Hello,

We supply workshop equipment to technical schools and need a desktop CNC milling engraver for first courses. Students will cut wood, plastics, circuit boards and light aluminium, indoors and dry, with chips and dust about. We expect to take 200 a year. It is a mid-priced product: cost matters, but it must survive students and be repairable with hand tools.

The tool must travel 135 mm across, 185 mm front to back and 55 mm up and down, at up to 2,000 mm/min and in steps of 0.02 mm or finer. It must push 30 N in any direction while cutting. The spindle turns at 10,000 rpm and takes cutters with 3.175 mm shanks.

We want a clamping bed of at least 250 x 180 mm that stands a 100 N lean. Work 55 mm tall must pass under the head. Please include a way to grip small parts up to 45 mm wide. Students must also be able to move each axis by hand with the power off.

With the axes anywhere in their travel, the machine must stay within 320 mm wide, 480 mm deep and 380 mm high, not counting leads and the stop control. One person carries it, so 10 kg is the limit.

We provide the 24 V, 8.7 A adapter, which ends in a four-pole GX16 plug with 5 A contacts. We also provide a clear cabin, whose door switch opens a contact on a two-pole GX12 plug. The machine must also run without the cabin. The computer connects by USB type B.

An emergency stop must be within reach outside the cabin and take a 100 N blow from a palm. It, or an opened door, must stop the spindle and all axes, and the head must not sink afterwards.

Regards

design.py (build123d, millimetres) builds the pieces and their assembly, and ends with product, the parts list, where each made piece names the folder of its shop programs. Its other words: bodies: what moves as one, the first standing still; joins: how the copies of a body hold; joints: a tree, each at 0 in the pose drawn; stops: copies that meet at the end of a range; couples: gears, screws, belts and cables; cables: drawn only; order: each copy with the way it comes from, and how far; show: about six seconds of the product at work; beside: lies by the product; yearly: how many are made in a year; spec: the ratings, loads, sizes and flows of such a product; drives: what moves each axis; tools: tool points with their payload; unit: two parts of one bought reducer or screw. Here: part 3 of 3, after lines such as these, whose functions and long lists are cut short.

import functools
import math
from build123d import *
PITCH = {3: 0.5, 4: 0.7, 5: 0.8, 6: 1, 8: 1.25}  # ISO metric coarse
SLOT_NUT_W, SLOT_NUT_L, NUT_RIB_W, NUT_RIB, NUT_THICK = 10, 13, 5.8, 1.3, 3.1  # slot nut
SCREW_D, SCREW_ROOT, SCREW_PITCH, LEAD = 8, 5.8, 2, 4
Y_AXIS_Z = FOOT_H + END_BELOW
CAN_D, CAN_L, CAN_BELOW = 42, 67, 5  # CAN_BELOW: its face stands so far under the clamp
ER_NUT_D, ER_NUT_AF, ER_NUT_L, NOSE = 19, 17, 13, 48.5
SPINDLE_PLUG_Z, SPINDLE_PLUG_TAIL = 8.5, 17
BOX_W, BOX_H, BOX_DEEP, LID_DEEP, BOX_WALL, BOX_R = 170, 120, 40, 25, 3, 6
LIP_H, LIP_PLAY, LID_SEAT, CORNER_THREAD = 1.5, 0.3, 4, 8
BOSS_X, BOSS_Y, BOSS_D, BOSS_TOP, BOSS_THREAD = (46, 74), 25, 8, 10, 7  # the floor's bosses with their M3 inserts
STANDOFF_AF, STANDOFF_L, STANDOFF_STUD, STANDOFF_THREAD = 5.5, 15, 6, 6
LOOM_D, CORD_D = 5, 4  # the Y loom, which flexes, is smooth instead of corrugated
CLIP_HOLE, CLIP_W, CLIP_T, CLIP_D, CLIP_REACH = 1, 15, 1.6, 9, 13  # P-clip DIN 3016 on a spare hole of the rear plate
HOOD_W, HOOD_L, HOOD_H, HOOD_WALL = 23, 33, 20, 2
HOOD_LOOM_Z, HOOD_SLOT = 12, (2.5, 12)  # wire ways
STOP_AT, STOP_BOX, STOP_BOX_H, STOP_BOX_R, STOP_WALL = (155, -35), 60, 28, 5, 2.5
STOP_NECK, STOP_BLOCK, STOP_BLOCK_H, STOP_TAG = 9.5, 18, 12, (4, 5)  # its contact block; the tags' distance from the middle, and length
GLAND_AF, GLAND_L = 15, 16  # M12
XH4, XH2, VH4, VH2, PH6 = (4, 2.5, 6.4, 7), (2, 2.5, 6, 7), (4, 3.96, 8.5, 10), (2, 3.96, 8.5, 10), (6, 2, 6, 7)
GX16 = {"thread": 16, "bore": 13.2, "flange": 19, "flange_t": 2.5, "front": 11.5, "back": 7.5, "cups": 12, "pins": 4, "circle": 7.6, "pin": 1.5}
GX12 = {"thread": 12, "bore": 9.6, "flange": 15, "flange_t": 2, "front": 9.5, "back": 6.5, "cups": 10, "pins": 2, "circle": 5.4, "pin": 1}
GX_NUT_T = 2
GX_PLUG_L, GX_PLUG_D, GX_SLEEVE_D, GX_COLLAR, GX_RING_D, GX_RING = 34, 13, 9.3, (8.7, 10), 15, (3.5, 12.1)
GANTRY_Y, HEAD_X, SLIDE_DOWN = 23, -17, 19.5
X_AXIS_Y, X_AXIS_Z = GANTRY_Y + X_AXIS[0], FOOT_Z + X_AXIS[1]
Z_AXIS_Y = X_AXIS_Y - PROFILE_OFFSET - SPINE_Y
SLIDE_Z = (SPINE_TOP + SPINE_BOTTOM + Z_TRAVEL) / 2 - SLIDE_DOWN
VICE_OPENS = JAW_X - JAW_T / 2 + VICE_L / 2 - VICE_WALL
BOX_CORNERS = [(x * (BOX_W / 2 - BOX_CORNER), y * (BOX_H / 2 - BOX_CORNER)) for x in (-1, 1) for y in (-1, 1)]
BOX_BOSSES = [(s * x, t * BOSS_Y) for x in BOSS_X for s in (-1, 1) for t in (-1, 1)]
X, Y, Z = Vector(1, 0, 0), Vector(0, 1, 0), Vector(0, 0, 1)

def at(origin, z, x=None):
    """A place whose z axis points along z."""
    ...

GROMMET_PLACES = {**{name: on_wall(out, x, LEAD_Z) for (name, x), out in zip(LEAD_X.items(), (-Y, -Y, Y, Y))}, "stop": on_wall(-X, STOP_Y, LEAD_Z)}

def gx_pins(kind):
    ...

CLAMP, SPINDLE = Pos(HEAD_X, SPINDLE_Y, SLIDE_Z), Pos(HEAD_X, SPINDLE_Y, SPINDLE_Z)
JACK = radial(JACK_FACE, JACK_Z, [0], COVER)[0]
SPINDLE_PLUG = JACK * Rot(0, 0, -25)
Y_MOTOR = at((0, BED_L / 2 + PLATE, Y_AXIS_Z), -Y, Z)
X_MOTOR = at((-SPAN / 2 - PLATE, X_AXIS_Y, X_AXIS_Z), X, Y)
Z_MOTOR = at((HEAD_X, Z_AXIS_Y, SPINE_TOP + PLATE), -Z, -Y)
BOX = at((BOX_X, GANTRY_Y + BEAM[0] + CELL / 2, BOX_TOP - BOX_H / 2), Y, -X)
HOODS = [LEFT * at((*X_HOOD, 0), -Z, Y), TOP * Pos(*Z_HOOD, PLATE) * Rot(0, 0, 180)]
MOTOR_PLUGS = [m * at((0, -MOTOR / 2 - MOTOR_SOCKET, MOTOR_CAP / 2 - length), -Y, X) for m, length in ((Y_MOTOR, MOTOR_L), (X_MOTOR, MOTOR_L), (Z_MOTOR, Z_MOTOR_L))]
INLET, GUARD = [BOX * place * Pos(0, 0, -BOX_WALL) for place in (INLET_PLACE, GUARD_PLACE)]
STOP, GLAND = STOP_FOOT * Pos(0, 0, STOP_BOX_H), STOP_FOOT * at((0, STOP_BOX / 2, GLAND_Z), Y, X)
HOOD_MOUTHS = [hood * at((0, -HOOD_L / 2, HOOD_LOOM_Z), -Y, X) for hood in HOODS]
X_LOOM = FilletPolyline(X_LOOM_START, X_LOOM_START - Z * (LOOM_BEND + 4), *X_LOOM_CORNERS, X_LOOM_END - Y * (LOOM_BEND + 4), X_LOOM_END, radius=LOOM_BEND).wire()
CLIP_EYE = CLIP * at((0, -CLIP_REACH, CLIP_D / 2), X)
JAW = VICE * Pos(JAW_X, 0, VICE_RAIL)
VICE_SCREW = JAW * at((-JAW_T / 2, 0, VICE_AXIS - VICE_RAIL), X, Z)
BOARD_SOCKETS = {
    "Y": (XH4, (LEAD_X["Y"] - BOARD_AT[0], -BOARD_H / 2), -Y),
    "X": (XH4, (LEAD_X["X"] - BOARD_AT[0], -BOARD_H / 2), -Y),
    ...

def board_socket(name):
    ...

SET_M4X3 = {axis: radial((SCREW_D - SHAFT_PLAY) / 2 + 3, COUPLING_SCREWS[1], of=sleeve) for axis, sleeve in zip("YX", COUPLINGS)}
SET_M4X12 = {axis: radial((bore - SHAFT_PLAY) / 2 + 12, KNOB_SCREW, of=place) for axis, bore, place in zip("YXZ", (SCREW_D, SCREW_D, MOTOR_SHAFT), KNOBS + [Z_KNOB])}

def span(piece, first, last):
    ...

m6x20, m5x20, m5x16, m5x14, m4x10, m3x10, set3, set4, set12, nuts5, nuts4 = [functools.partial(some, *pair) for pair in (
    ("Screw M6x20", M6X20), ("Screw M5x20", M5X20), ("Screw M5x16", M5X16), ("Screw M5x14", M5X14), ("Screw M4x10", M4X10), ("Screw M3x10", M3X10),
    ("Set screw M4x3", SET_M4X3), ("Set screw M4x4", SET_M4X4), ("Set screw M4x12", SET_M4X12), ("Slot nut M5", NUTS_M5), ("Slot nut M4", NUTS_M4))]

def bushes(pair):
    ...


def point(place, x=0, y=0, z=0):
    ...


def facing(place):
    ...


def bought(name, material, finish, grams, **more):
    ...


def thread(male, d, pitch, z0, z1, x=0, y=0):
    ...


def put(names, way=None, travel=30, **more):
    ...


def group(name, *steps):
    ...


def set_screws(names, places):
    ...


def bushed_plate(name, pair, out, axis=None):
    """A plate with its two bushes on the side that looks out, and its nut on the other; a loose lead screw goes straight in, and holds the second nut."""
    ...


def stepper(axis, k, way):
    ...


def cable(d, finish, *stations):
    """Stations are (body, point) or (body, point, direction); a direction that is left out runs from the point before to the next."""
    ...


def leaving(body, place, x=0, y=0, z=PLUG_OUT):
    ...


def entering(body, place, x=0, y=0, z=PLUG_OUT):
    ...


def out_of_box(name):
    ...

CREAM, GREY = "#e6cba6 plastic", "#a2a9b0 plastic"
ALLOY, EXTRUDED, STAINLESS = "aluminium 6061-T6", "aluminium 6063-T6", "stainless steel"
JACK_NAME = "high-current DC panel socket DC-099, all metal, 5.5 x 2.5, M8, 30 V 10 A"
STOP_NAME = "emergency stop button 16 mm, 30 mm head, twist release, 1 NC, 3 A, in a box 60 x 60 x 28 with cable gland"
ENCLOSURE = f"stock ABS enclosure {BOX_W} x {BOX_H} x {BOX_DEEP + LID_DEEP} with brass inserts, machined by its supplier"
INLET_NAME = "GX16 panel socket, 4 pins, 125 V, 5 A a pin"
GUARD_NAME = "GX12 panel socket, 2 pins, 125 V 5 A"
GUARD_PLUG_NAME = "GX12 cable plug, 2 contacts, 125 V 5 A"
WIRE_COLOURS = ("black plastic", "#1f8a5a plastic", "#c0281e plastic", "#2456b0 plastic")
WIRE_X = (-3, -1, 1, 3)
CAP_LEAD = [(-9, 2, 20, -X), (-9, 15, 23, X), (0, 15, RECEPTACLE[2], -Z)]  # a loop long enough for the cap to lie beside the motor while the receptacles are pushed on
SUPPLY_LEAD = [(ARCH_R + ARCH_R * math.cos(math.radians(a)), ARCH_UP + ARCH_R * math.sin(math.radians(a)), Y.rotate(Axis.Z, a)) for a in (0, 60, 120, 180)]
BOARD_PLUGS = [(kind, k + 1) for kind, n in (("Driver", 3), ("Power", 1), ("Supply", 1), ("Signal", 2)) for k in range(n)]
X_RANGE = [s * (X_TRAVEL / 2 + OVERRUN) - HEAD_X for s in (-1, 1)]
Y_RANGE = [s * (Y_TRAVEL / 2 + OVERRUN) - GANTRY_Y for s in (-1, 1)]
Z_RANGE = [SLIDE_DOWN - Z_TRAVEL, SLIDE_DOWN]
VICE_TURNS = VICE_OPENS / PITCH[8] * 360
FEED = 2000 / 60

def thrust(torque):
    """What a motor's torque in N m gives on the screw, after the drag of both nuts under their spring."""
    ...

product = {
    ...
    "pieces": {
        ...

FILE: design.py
        "Spindle socket": bought(JACK_NAME, "brass", "nickel", 3, threads=[thread(True, 8, 0.75, 0, -9)]),
        "Spindle socket nut": bought(JACK_NAME, "brass", "nickel", 0.9, threads=[thread(False, 8, 0.75, 0, 2)]),
        "Spindle plug": bought("right-angle DC plug 5.5 x 2.5, 24 V 8 A", "PVC", "black plastic", 5),
        "Tag receptacle": bought("push-on receptacle 4.8 x 0.8 in a nylon sleeve, 10 A", "PA6", "white plastic", 0.8),
        "Control box": bought(f"base of {ENCLOSURE}", "ABS", GREY, 145, threads=[
            *[thread(False, 4, PITCH[4], BOX_DEEP, BOX_DEEP - CORNER_THREAD, x, y) for x, y in BOX_CORNERS], *[thread(False, 3, PITCH[3], BOSS_TOP, BOSS_TOP - BOSS_THREAD, x, y) for x, y in BOX_BOSSES]]),
        "Box lid": bought(f"vented lid of {ENCLOSURE}", "ABS", GREY, 105),
        "Standoff": bought("brass board spacer, 15 long, M3 stud and M3 hole", "brass", "brass", 3.3,
                           threads=[thread(True, 3, PITCH[3], 0, -STANDOFF_STUD), thread(False, 3, PITCH[3], STANDOFF_L, STANDOFF_L - STANDOFF_THREAD)]),
        "Grommet": bought("rubber grommet for an 8 mm hole, 8 x 5, 3 mm panel", "rubber", "black rubber", 0.5, flexible=True),
        "Loom conduit": bought("corrugated cable conduit, 5 inside and 7 outside, cut to length", "PP", "black plastic", 2, flexible=True),
        **{name: bought("black cable tie 2.5 x 100, 80 N, tail cut off", "PA66", "black plastic", 0.1) for name in ("Loom tie", "Cord tie")},
        "Loom clip": bought("rubber-lined P-clip DIN 3016, 5 mm, band 15, hole M6", "steel", "black paint", 5),
        "Motor plug": bought("JST PH plug, 6 poles, 2 A", "PA6", "white plastic", 0.5),
        "Driver socket": bought("JST XH board socket, 4 poles, side entry, 3 A", "PA6", "white plastic", 0.5),
        "Driver plug": bought("JST XH plug, 4 poles, 3 A", "PA6", "white plastic", 0.5),
        "Power socket": bought("JST VH board socket, 2 poles, side entry, 10 A", "PA6", "white plastic", 0.7),
        "Power plug": bought("JST VH plug, 2 poles, 10 A", "PA6", "white plastic", 0.7),
        "Supply socket": bought("JST VH board socket, 4 poles, top entry, 10 A", "PA6", "white plastic", 1.2),
        "Supply plug": bought("JST VH plug, 4 poles, 10 A", "PA6", "white plastic", 1.2),
        "Signal socket": bought("JST XH board socket, 2 poles, top entry, 3 A", "PA6", "white plastic", 0.3),
        "Signal plug": bought("JST XH plug, 2 poles, 3 A", "PA6", "white plastic", 0.3),
        "Stop button box": bought(STOP_NAME, "ABS", "yellow plastic", 35),
        "Stop button body": bought(STOP_NAME, "PA6", "yellow plastic", 4, threads=[thread(True, 16, 1, -0.5, -STOP_NECK)]),
        "Stop button head": bought(STOP_NAME, "PA6", "red plastic", 6),
        "Stop button contacts": bought(STOP_NAME, "PA6", "grey plastic", 5),
        "Stop button nut": bought(STOP_NAME, "PA6", "grey plastic", 0.6, threads=[thread(False, 16, 1, 0, 4)]),
        "Supply inlet shell": bought(INLET_NAME, "zinc", "nickel", 9.6, threads=[thread(True, 16, 1, 0, GX16["front"])]),
        "Supply inlet pins": bought(INLET_NAME, "brass pins in phenolic", "black plastic", 2.1),
        "Supply inlet nut": bought(INLET_NAME, "brass", "nickel", 1.4, threads=[thread(False, 16, 1, 0, GX_NUT_T)]),
        "Guard socket shell": bought(GUARD_NAME, "zinc", "nickel", 5.5, threads=[thread(True, 12, 1, 0, GX12["front"])]),
        "Guard socket pins": bought(GUARD_NAME, "brass pins in phenolic", "black plastic", 1),
        "Guard socket nut": bought(GUARD_NAME, "brass", "nickel", 1, threads=[thread(False, 12, 1, 0, GX_NUT_T)]),
        "Guard plug body": bought(GUARD_PLUG_NAME, "zinc", "nickel", 8.7),
        "Guard plug ring": bought(GUARD_PLUG_NAME, "zinc", "nickel", 3.6, threads=[thread(False, 12, 1, GX_RING[0], GX_COLLAR[1])]),
        **{f"Screw {size}": {"bought": f"ISO4762 {size}", "finish": STAINLESS} for size in ("M6x20", "M5x20", "M5x16", "M5x14", "M5x8", "M4x10", "M4x8", "M3x10", "M3x8", "M3x6")},
        **{f"Set screw {size}": {"bought": f"ISO4026 {size}", "finish": STAINLESS} for size in ("M4x3", "M4x4", "M4x6", "M4x12")},
        **{f"Slot nut M{m}": bought(f"T-slot nut with sprung ball for profile 20, slot 6, M{m}, steel", "mild steel", "zinc steel", 3.2, threads=[thread(False, m, PITCH[m], NUT_RIB, -NUT_THICK)]) for m in (4, 5)},
        "Lid screw": {"bought": "ISO4762 M4x10", "finish": STAINLESS},
        "Vice bolt": {"bought": "ISO4762 M4x10", "finish": "blackened steel"},
        "Hood screw": {"bought": "ISO10642 M3x25", "finish": STAINLESS},
        "Vice body screw": {"bought": "ISO10642 M4x12"},
        "Spring pin": bought("slotted spring pin ISO 8752 2 x 10, heavy duty, 2.82 kN", "spring steel", "oiled spring steel", 0.146, flexible=True),
        "Washer M5": {"bought": "ISO7089 M5"},
        "Washer M4": {"bought": "ISO7089 M4", "finish": "blackened steel"},
    },

    "bodies": {
        "base": [],
        "Y screw": ["Stepper shaft-1", "Coupling-1", "Y lead screw-1", "Bearing inner ring-1", "Knob-1", *set3("Y"), *set4("Y"), *set12("Y")],
        "gantry": [
            "Front cross plate-1", "Rear cross plate-1", *span("Inner spacer", 1, 2), *span("Outer spacer", 1, 2), "Left upright-1", "Right upright-1", "Beam-1", *span("X rod", 1, 2),
            *bushes(0), *bushes(1), "Y lead nut-1", "Y second nut-1", "Nut spring-1", "Stepper case-2", "Stepper tie screws-2", "Motor plug-2", "Bearing outer ring-2",
            "Control box-1", "Box lid-1", "Control board-1", "Cable hood-1", *span("Grommet", 1, 5), *span("Loom tie", 1, 4), *span("Cord tie", 1, 3), "Loom conduit-1", "Guard plug body-1", "Guard plug ring-1",
            *[f"{kind} {part}-{k}" for kind, k in BOARD_PLUGS for part in ("socket", "plug")], *span("Hood screw", 1, 2),
            *[f"{socket} {part}-1" for socket in ("Supply inlet", "Guard socket") for part in ("shell", "pins", "nut")],
            *[c for piece in ("Screw M5x8", "Lid screw", "Screw M3x6", "Washer M5", "Standoff") for c in span(piece, 1, 4)],
            *m5x20("front spacers", "rear spacers", "left beam", "left rods", "right ties"), *m5x16("left foot", "right foot"), *m5x14("left foot", "right foot"),
            *m4x10("bushes 0", "bushes 1"), *m3x10("X motor", "Y nut"), *nuts5("left foot", "right foot", "box")],
        "X screw": ["Stepper shaft-2", "Coupling-2", "X lead screw-1", "Bearing inner ring-2", "Knob-2", *set3("X"), *set4("X"), *set12("X")],
        "carriage": [
            "Left cheek-1", "Right cheek-1", "Spine-1", "Top plate-1", "Bottom plate-1", *span("Z rod", 1, 2), *bushes(2), *bushes(3), "X lead nut-1", "X second nut-1", "Nut spring-2",
            "Z stepper case-1", "Z stepper tie screws-1", "Motor plug-3", "Z bearing-1", "Cable hood-2", "Loom tie-5", *span("Hood screw", 3, 4),
            *m5x16("top plate", "bottom plate"), *m5x14("left cheek", "right cheek"), *m4x10("bushes 2", "bushes 3"), *m3x10("Z motor", "X nut"), *nuts5("left cheek", "right cheek")],
        "Z screw": ["Z lead screw-1", "Z knob-1", *set12("Z")],
        "slide": [
            "Upper slide plate-1", "Lower slide plate-1", "Slide spacer-1", "Clamp saddle-1", "Clamp cap-1", *bushes(4), *bushes(5), "Z lead nut-1", "Z second nut-1", "Nut spring-3",
            "Spindle motor can-1", "Spindle cap-1", "Cap ring-1", "Spindle socket-1", "Spindle socket nut-1", "Spindle plug-1", *span("Tag receptacle", 1, 2), *span("Screw M4x8", 1, 4),
            *m5x16("clamp"), *m5x14("upper plate", "lower plate"), *m4x10("bushes 4", "bushes 5"), *m3x10("Z nut"), *nuts5("upper plate", "lower plate"), *nuts4("saddle")],
        "spindle": ["Spindle rotor-1", "Chuck-1", "Collet-1", "Collet nut-1"],
        "vice jaw": ["Vice jaw-1", "Vice keeper-1", "Spring pin-1", *span("Screw M3x8", 1, 2)],
        "vice screw": ["Vice screw-1", "Vice knob-1", "Set screw M4x6-1"],
    },
    "joins": [
        ["Bearing outer ring-1", "Front plate-1", "press"], ["Bearing outer ring-2", "Right upright-1", "press"], ["Z bearing-1", "Bottom plate-1", "press"],
        ["Spindle motor can-1", "Clamp saddle-1", "clamp"], ["Spindle motor can-1", "Clamp cap-1", "clamp"], ["Chuck-1", "Spindle rotor-1", "press"], ["Spring pin-1", "Vice jaw-1", "press"],
        ["Loom conduit-1", "Cable hood-1", "press"],
        ["Cap ring-1", "Spindle cap-1", "press"], ["Cap ring-1", "Spindle motor can-1", "press"],  # a push fit by hand on the squeezed O-ring
        *[[f"{socket} pins-1", f"{socket} shell-1", "press"] for socket in ("Supply inlet", "Guard socket")],  # they come keyed and crimped in
        *[[f"{kind} socket-{k}", "Control board-1", "solder"] for kind, k in BOARD_PLUGS],
        # Plugs hold by their contact springs and latches, and come out by hand
        *[[f"{kind} plug-{k}", f"{kind} socket-{k}", "press"] for kind, k in BOARD_PLUGS + [("Spindle", 1)]],
        *[[f"Motor plug-{k}", motor, "press"] for k, motor in enumerate(("Stepper case-1", "Stepper case-2", "Z stepper case-1"), 1)],
        *[[f"Tag receptacle-{k}", "Spindle motor can-1", "press"] for k in (1, 2)],
        ["Packing strip-1", "Vice body-1", "rests"], ["Acrylic blank-1", "Packing strip-1", "rests"],  # the jaws grip the blank as well
    ],
    "joints": [
        {"name": "Y", "type": "slide", "on": "base", "moves": "gantry", "at": [0, GANTRY_Y, Y_AXIS_Z], "axis": [0, 1, 0], "range": Y_RANGE},
        {"name": "X", "type": "slide", "on": "gantry", "moves": "carriage", "at": [HEAD_X, X_AXIS_Y, X_AXIS_Z], "axis": [1, 0, 0], "range": X_RANGE},
        {"name": "Z", "type": "slide", "on": "carriage", "moves": "slide", "at": [HEAD_X, Z_AXIS_Y, SLIDE_Z], "axis": [0, 0, 1], "range": Z_RANGE},
        {"name": "spindle", "type": "hinge", "on": "slide", "moves": "spindle", "at": point(SPINDLE), "axis": [0, 0, -1]},
        {"name": "Y screw", "type": "hinge", "on": "base", "moves": "Y screw", "at": point(Y_MOTOR), "axis": [0, 1, 0]},
        {"name": "X screw", "type": "hinge", "on": "gantry", "moves": "X screw", "at": point(X_MOTOR), "axis": [1, 0, 0]},
        {"name": "Z screw", "type": "hinge", "on": "carriage", "moves": "Z screw", "at": point(Z_MOTOR), "axis": [0, 0, 1]},
        {"name": "vice jaw", "type": "slide", "on": "base", "moves": "vice jaw", "at": point(JAW), "axis": [1, 0, 0], "range": [-VICE_OPENS, 0]},
        {"name": "vice screw", "type": "hinge", "on": "vice jaw", "moves": "vice screw", "at": point(VICE_SCREW), "axis": [1, 0, 0], "range": [-VICE_TURNS, 0]},
    ],
    "stops": [{"joint": "vice jaw", "at": 0, "between": ["Vice jaw-1", "Acrylic blank-1"]}, {"joint": "vice jaw", "at": -VICE_OPENS, "between": ["Vice jaw-1", "Vice body-1"]}],
    "couples": [
        *[{"follows": f"{axis} screw", "drive": axis, "ratio": -360 / LEAD, "between": [f"{axis} lead screw-1", f"{axis} {nut} nut-1"], "unit": True} for axis in "YXZ" for nut in ("lead", "second")],
        {"follows": "vice jaw", "drive": "vice screw", "ratio": PITCH[8] / 360, "between": ["Vice body-1", "Vice screw-1"]},
    ],
    "drives": [  # peak is the holding torque at 1.3 A a coil, which is 0.32 N m on the larger Z motor; a stepper runs at half of that; the board's current limit sets the spindle's peak
        {"joint": "Y", "by": ["Stepper case-1", "Stepper shaft-1"], "rated": thrust(0.13), "peak": thrust(0.26), "speed": FEED},
        {"joint": "X", "by": ["Stepper case-2", "Stepper shaft-2"], "rated": thrust(0.13), "peak": thrust(0.26), "speed": FEED},
        {"joint": "Z", "by": ["Z stepper case-1", "Z lead screw-1"], "rated": thrust(0.16), "peak": thrust(0.32), "speed": FEED},
        {"joint": "spindle", "by": ["Spindle motor can-1", "Spindle rotor-1"], "rated": 0.11, "peak": 0.12, "speed": 10000 * 6},
    ],
    "tools": [{"on": "Collet nut-1", "at": point(SPINDLE, z=-NOSE), "payload_kg": 3}],
    # Rails. 24 V, 8.7 A at most, from the outside adapter: GX16 inlet with its 5 A pins in pairs, four 0.5 mm2 wires, each on a pole of its own in VH plug J1.
    #   Motor rail, 24 V, 8.2 A at most: behind relay K1 (16 A at 24 V DC). It feeds the spindle through F1 (7.5 A), and the drivers through F2 (3 A) and an NTC that holds the inrush to 5 A.
    #   Control, 24 V through F3 (1 A): K1's coil, and step-down converter U3, whose 5 V, 0.1 A feed controller U1, USB bridge U2, comparator U4 and gate driver U5.
    # Stop. The stop button's NC contact (J6, two-core cord) and the cabin's door switch (J7, GX12 socket; without the cabin, a linked plug) lie in series with K1's coil.
    #   Opening either acts in two ways. K1 drops, and its rest contact brakes the spindle and empties the rail through 2.2 ohm. And the RUN line, taken from the coil,
    #   puts the three drivers to sleep, shuts the spindle's gate and aborts the job, even if K1 has stuck.
    # Steppers, 1.3 A a coil, on DRV8825 modules with heat sinks (2.2 A, set to 1.8): Y on A1, J2, loom from under the box to the clip on the rear plate;
    #   X on A2, J3, loom to the hood on the upright; Z on A3, J4, loom to the hood on the top plate.
    # Spindle, 6.3 A running: MOSFET Q1, which U4 chops at 6.9 A on a start or stall, and flyback diode D1 (10 A) on cooling copper; J5, 2 x 0.75 mm2 cord, DC plug (8 A) in the cap.
    # There are no brakes, encoders or fans. J10 to J13 take limit switches and a probe, which the machine is sold without.
    # A tie behind each grommet and in each hood takes the pull off the plugs.
    "cables": [
        cable(LOOM_D, "black plastic", *out_of_box("Y"), ("gantry", (-80, 159, 128)), ("gantry", (-101, 174, 103)), ("gantry", (-116, 202, 87)), ("gantry", (-110, 232, 80)), ("gantry", (-85, 243, 79)),
              ("base", (-52, 236, 73)), ("base", (-20, 205, 60)), ("base", (8, 176, 60)), ("base", (36, 160, 54)), *[entering("base", CLIP_EYE, z=s * CLIP_W / 2) for s in (1, -1)],
              ("base", (94, 163, 42)), ("base", (94, 179, 33)), ("base", (77, 187, 28), -X), entering("base", MOTOR_PLUGS[0])),
        cable(LOOM_D, "black plastic", *out_of_box("X")[:2], *[("gantry", point(X_LOOM ^ (k / 30)), X_LOOM % (k / 30)) for k in range(31)], entering("gantry", HOOD_MOUTHS[0], z=-8)),
        cable(LOOM_D, "black plastic", *out_of_box("Z"), ("gantry", (-4, 153, 304)), ("gantry", (9, 142, 324)), ("gantry", (39, 138, 326)), ("carriage", (59, 115, 306)), ("carriage", (48, 85, 291)),
              entering("carriage", HOOD_MOUTHS[1], z=0), entering("carriage", HOOD_MOUTHS[1], z=-8)),
        cable(CORD_D, "black plastic", *out_of_box("spindle"), ("gantry", (-19, 146, 299)), ("gantry", (-11, 124, 320)), ("carriage", (4, 94, 325)), ("carriage", (40, 65, 312)), ("carriage", (66, 35, 300)),
              ("slide", (82, 9, 303)), ("slide", (79, -6, 320)), ("slide", (54, -15, 330)), ("slide", (27, -14, 319)), entering("slide", SPINDLE_PLUG * at((0, SPINDLE_PLUG_TAIL, SPINDLE_PLUG_Z), Y), z=0)),
        cable(CORD_D, "black plastic", *[leaving("gantry", BOX * GROMMET_PLACES["stop"], z=z) for z in (-12, 5)], ("gantry", (100, 156, 184)), ("gantry", (135, 150, 160)), ("gantry", (152, 138, 115)),
              ("base", (165, 135, 55)), ("base", (176, 112, 12)), ("base", (172, 70, CORD_D)), entering("base", GLAND, z=GLAND_L + 3), entering("base", GLAND, z=-STOP_WALL - 2)),
        *[cable(1.2, colour, leaving("gantry", MOTOR_PLUGS[1], x), ("gantry", point(HOODS[0], HOOD_W / 2 + 5.5, HOOD_SLOT[0] + x * 0.7, 20), X),
                ("gantry", point(HOODS[0], HOOD_W / 2, HOOD_SLOT[0] + x * 0.7, HOOD_SLOT[1]), -Z), ("gantry", point(HOODS[0], 0, -7 + x * 0.3, HOOD_LOOM_Z + x * 0.4), -Y)) for x, colour in zip(WIRE_X, WIRE_COLOURS)],
        *[cable(1.2, colour, leaving("carriage", MOTOR_PLUGS[2], x), ("carriage", point(HOODS[1], HOOD_W / 2 - 1, -2.5 + x, 30), -Z), ("carriage", point(HOODS[1], HOOD_W / 2 + 6, x, 18), -Z),
                ("carriage", point(HOODS[1], HOOD_W / 2, HOOD_SLOT[0] + x * 0.7, HOOD_SLOT[1]), X), ("carriage", point(HOODS[1], 0, -7 + x * 0.3, HOOD_LOOM_Z + x * 0.4), Y)) for x, colour in zip(WIRE_X, WIRE_COLOURS)],
        *[cable(1.8, "red plastic" if x < 0 else "black plastic", ("gantry", point(INLET, x, y, -GX16["cups"]), -facing(INLET)),
                *[("gantry", point(board_socket("supply"), pole, out, up), way) for out, up, way in SUPPLY_LEAD], entering("gantry", board_socket("supply"), pole))
          for pole, (x, y) in zip([VH4[1] * (k - 1.5) for k in range(VH4[0])], sorted(gx_pins(GX16), key=lambda pin: (pin[0] > 0, pin[1])))],
        *[wire for s, colour in ((-1, "red plastic"), (1, "black plastic")) for wire in (
            cable(1.2, colour, ("gantry", point(GUARD, s * GX12["circle"] / 2, 0, -GX12["cups"]), -facing(GUARD)), ("gantry", point(board_socket("guard"), s * 1.25 + 3, 13, 5), Y),
                  ("gantry", point(board_socket("guard"), s * 1.25, 6, 11), -X), entering("gantry", board_socket("guard"), s * 1.25)),
            cable(1.2, colour, entering("gantry", BOX * GROMMET_PLACES["stop"], s * 0.8, z=-12), ("gantry", point(board_socket("stop"), s * 1.25, 8, 11), -X), entering("gantry", board_socket("stop"), s * 1.25)),
            cable(1.2, colour, entering("base", GLAND, s * 0.8, z=-STOP_WALL - 2), entering("base", GLAND, s * STOP_TAG[0], z=STOP_TAG[1] - (STOP_BOX - STOP_BLOCK) / 2)),
            cable(1.8, colour, ("slide", point(JACK, s * 2, 0, -12.5), -X), *[("slide", point(SPINDLE, x, s * y, CAN_L + z), way) for x, y, z, way in CAP_LEAD]))],
    ],
    # Threaded parts are turned in, not pushed; a gripper holds each second nut against its spring until the lead screw is through
    # The rods line up each pair of bushed plates before the second is screwed tight; uprights and saddle are set against a square on the bed.
    "order": [
        group("lower carriage",
              bushed_plate("Front cross plate-1", 0, -Y, "Y"), put("@front cross plate"),
              put(span("Inner spacer", 1, 2) + span("Outer spacer", 1, 2), Y, 70), put(m5x20("front spacers"), -Y), put(nuts5("left foot", "right foot"), Y, 60), put(span("Y rod", 1, 2), -Y, 200),
              bushed_plate("Rear cross plate-1", 1, Y), put("@rear cross plate", Y, 130), put(m5x20("rear spacers"), Y)),
        put("Rear plate-1"), stepper("Y", 1, -Y), put("@Y drive", Y, 40), put(m3x10("Y motor"), -Y),
        put("@lower carriage", -Y, 40), put(m5x20("rear rods"), Y), *set_screws(set3("Y"), SET_M4X3["Y"]),
        put("Bed half-1", Z), put("Bed half-2", Z), put(m6x20("rear bed"), Y), put(nuts4("vice"), -Y, 180),
        put("Front plate-1", -Y, 40), put(m5x20("front rods") + m6x20("front bed"), -Y), put(["Bearing outer ring-1", "Bearing inner ring-1"], -Y),
        put("Knob-1", -Y), *set_screws(set12("Y"), SET_M4X12["Y"]), put(span("Foot", 1, 4), -Z), put(m4x10("feet"), -Z),
        group("vice",
              put("Vice body-1"), put("Vice jaw-1", Z), put("Vice keeper-1", -Z), put(span("Screw M3x8", 1, 2), -Z), put("Vice screw-1", -X, 70), put("Spring pin-1", Z),
              put("Vice knob-1", -X), put("Set screw M4x6-1", Z), put("Vice base-1", -Z), put(span("Vice body screw", 1, 4), -Z)),
        put("@vice", Z), put(span("Washer M4", 1, 4), Z, 40), put(span("Vice bolt", 1, 4), Z, 40),
        group("slide",
              put("Slide spacer-1"), put(nuts5("upper plate", "lower plate") + nuts4("saddle"), X, 80),
              put("Clamp saddle-1", -Y), put(span("Screw M4x8", 1, 4), -Y, 40),
              bushed_plate("Upper slide plate-1", 4, Z, "Z"), put("@upper slide plate", Z, 40), put(m5x14("upper plate"), Z)),
        group("head",
              put("Top plate-1"), put(["Z stepper case-1", "Z stepper tie screws-1", "Z lead screw-1"], Z, 160), put(m3x10("Z motor"), -Z),
              put("@slide", -Z, 130), put(span("Z rod", 1, 2), -Z, 130), put("Spine-1", Y), put(m5x16("top plate"), Z),
              bushed_plate("Lower slide plate-1", 5, -Z), put("@lower slide plate", -Z, 90), put(m5x14("lower plate"), -Z), put(nuts5("left cheek", "right cheek"), -Z, 130),
              group("bottom plate", put("Bottom plate-1"), put("Z bearing-1", Z)), put("@bottom plate", -Z), put(m5x16("bottom plate"), -Z),
              bushed_plate("Right cheek-1", 3, X, "X"), put("@right cheek", X, 170), put(m5x14("right cheek"), X), put(span("X rod", 1, 2), X, 170),
              bushed_plate("Left cheek-1", 2, -X), put("@left cheek", -X, 100), put(m5x14("left cheek"), -X),
              put("Z knob-1", Z), *set_screws(set12("Z"), SET_M4X12["Z"])),
        put("Left upright-1", -X), put(m5x16("left foot") + m5x14("left foot"), -X), stepper("X", 2, X), put("@X drive", -X, 40), put(m3x10("X motor"), X),
        put("Beam-1", X), put(m5x20("left beam"), -X), put(nuts5("box"), X, 200), put("@head", X, 230), put(m5x20("left rods"), -X), *set_screws(set3("X"), SET_M4X3["X"]),
        put("Right upright-1", X, 40), put(m5x16("right foot") + m5x14("right foot") + m5x20("right ties"), X), put(["Bearing outer ring-2", "Bearing inner ring-2"], X),
        put("Knob-2", X), *set_screws(set12("X"), SET_M4X12["X"]),
        group("spindle motor", put(["Spindle motor can-1", "Spindle rotor-1"]), put(["Chuck-1", "Collet-1", "Collet nut-1"], -Z)),
        put("@spindle motor", -Y, 50), put("Clamp cap-1", -Y), put(m5x16("clamp"), -Y),
        group("cap", put("Spindle cap-1"), put("Spindle socket nut-1", path=[[-6, 0, 0], [0, 0, -35]]), put("Spindle socket-1", X), put("Cap ring-1", -Z, 10)),
        put(span("Tag receptacle", 1, 2), Z), put("@cap", Z), put("Spindle plug-1", X),
        group("box",
              put("Control box-1"), put(span("Standoff", 1, 4), Y, 40),
              put([f"{socket} {part}-1" for socket in ("Supply inlet", "Guard socket") for part in ("shell", "pins")], -facing(INLET), 15), put(["Supply inlet nut-1", "Guard socket nut-1"], facing(INLET))),
        put("@box", Y), put(span("Washer M5", 1, 4), Y, 45), put(span("Screw M5x8", 1, 4), Y, 50),
        group("board", put("Control board-1"), put([f"{kind} socket-{k}" for kind, k in BOARD_PLUGS], Y, 15)),
        put("@board", Y), put(span("Screw M3x6", 1, 4), Y),
        # Each lead comes finished and tested, with its plugs, grommet, conduit and hood on it, and is laid in through its notch
        *[put(f"{kind} plug-{k}", facing(board_socket(name)), 10) for (kind, k), name in zip(BOARD_PLUGS, BOARD_SOCKETS)],
        put(span("Grommet", 1, 5), Y, 20),
        *[put(tie, in_place="tied") for tie in span("Loom tie", 1, 3) + span("Cord tie", 1, 3)], put(["Guard plug body-1", "Guard plug ring-1"], facing(GUARD), 15),
        *[put(f"Motor plug-{k}", facing(p), 10) for k, p in enumerate(MOTOR_PLUGS, 1)],
        group("X hood", put("Cable hood-1"), put("Loom tie-4", in_place="tied")), put("@X hood", -X), put(span("Hood screw", 1, 2), -X),
        group("Z hood", put("Cable hood-2"), put("Loom tie-5", in_place="tied")), put("@Z hood", X), put(span("Hood screw", 3, 4), Z),
        put("Loom conduit-1", in_place="threaded"), put("Loom clip-1", Y), put(m6x20("clip"), Y), put([f"Stop button {part}-1" for part in ("box", "body", "head", "contacts", "nut")], X),
        put("Box lid-1", Y), put(span("Lid screw", 1, 4), Y, 35),
        put("Packing strip-1", -Y, 90), put("Acrylic blank-1", -Y, 90),
    ],
    "show": [
        {"move": {"Z": 15, "X": 71, "Y": -22, "spindle": 720}, "seconds": 1.2},
        {"move": {"Z": -35, "spindle": 1800}, "seconds": 1},
        {"move": {"Y": 35, "spindle": 3600}, "seconds": 1.4, "steady": True},
        {"move": {"Z": 10, "X": 80, "Y": 60, "spindle": 4320}, "seconds": 1.2},
        {"move": {"X": -45, "Y": -100, "spindle": 5040}, "seconds": 1.4},
        {"move": {"X": 0, "Y": 0, "Z": 0, "spindle": 5400}, "seconds": 1},
    ],
    "beside": [f"Stop button {part}-1" for part in ("box", "body", "head", "contacts", "nut")],
    "spec": {
        "size": [284, 360, 340],
        "grams": 9000,
        "mates": [["Rear plate-1", "NEMA 17"], ["Left upright-1", "NEMA 17"], ["Top plate-1", "NEMA 17"]],
        "ip": 20,
        "volts": 24,
        "watts": 210,
        "loads": [  # the cut, a hand on the bed, a palm on the stop button, and fingers on the vice's knob
            {"on": "Collet nut-1", "newtons": 30, "way": [1, 0, 0]}, {"on": "Bed half-1", "newtons": 100, "way": [0, 0, -1]},
            {"on": "Stop button head-1", "newtons": 100, "way": [0, 0, -1]}, {"joint": "vice screw", "newton_metres": 1}],
    },
}
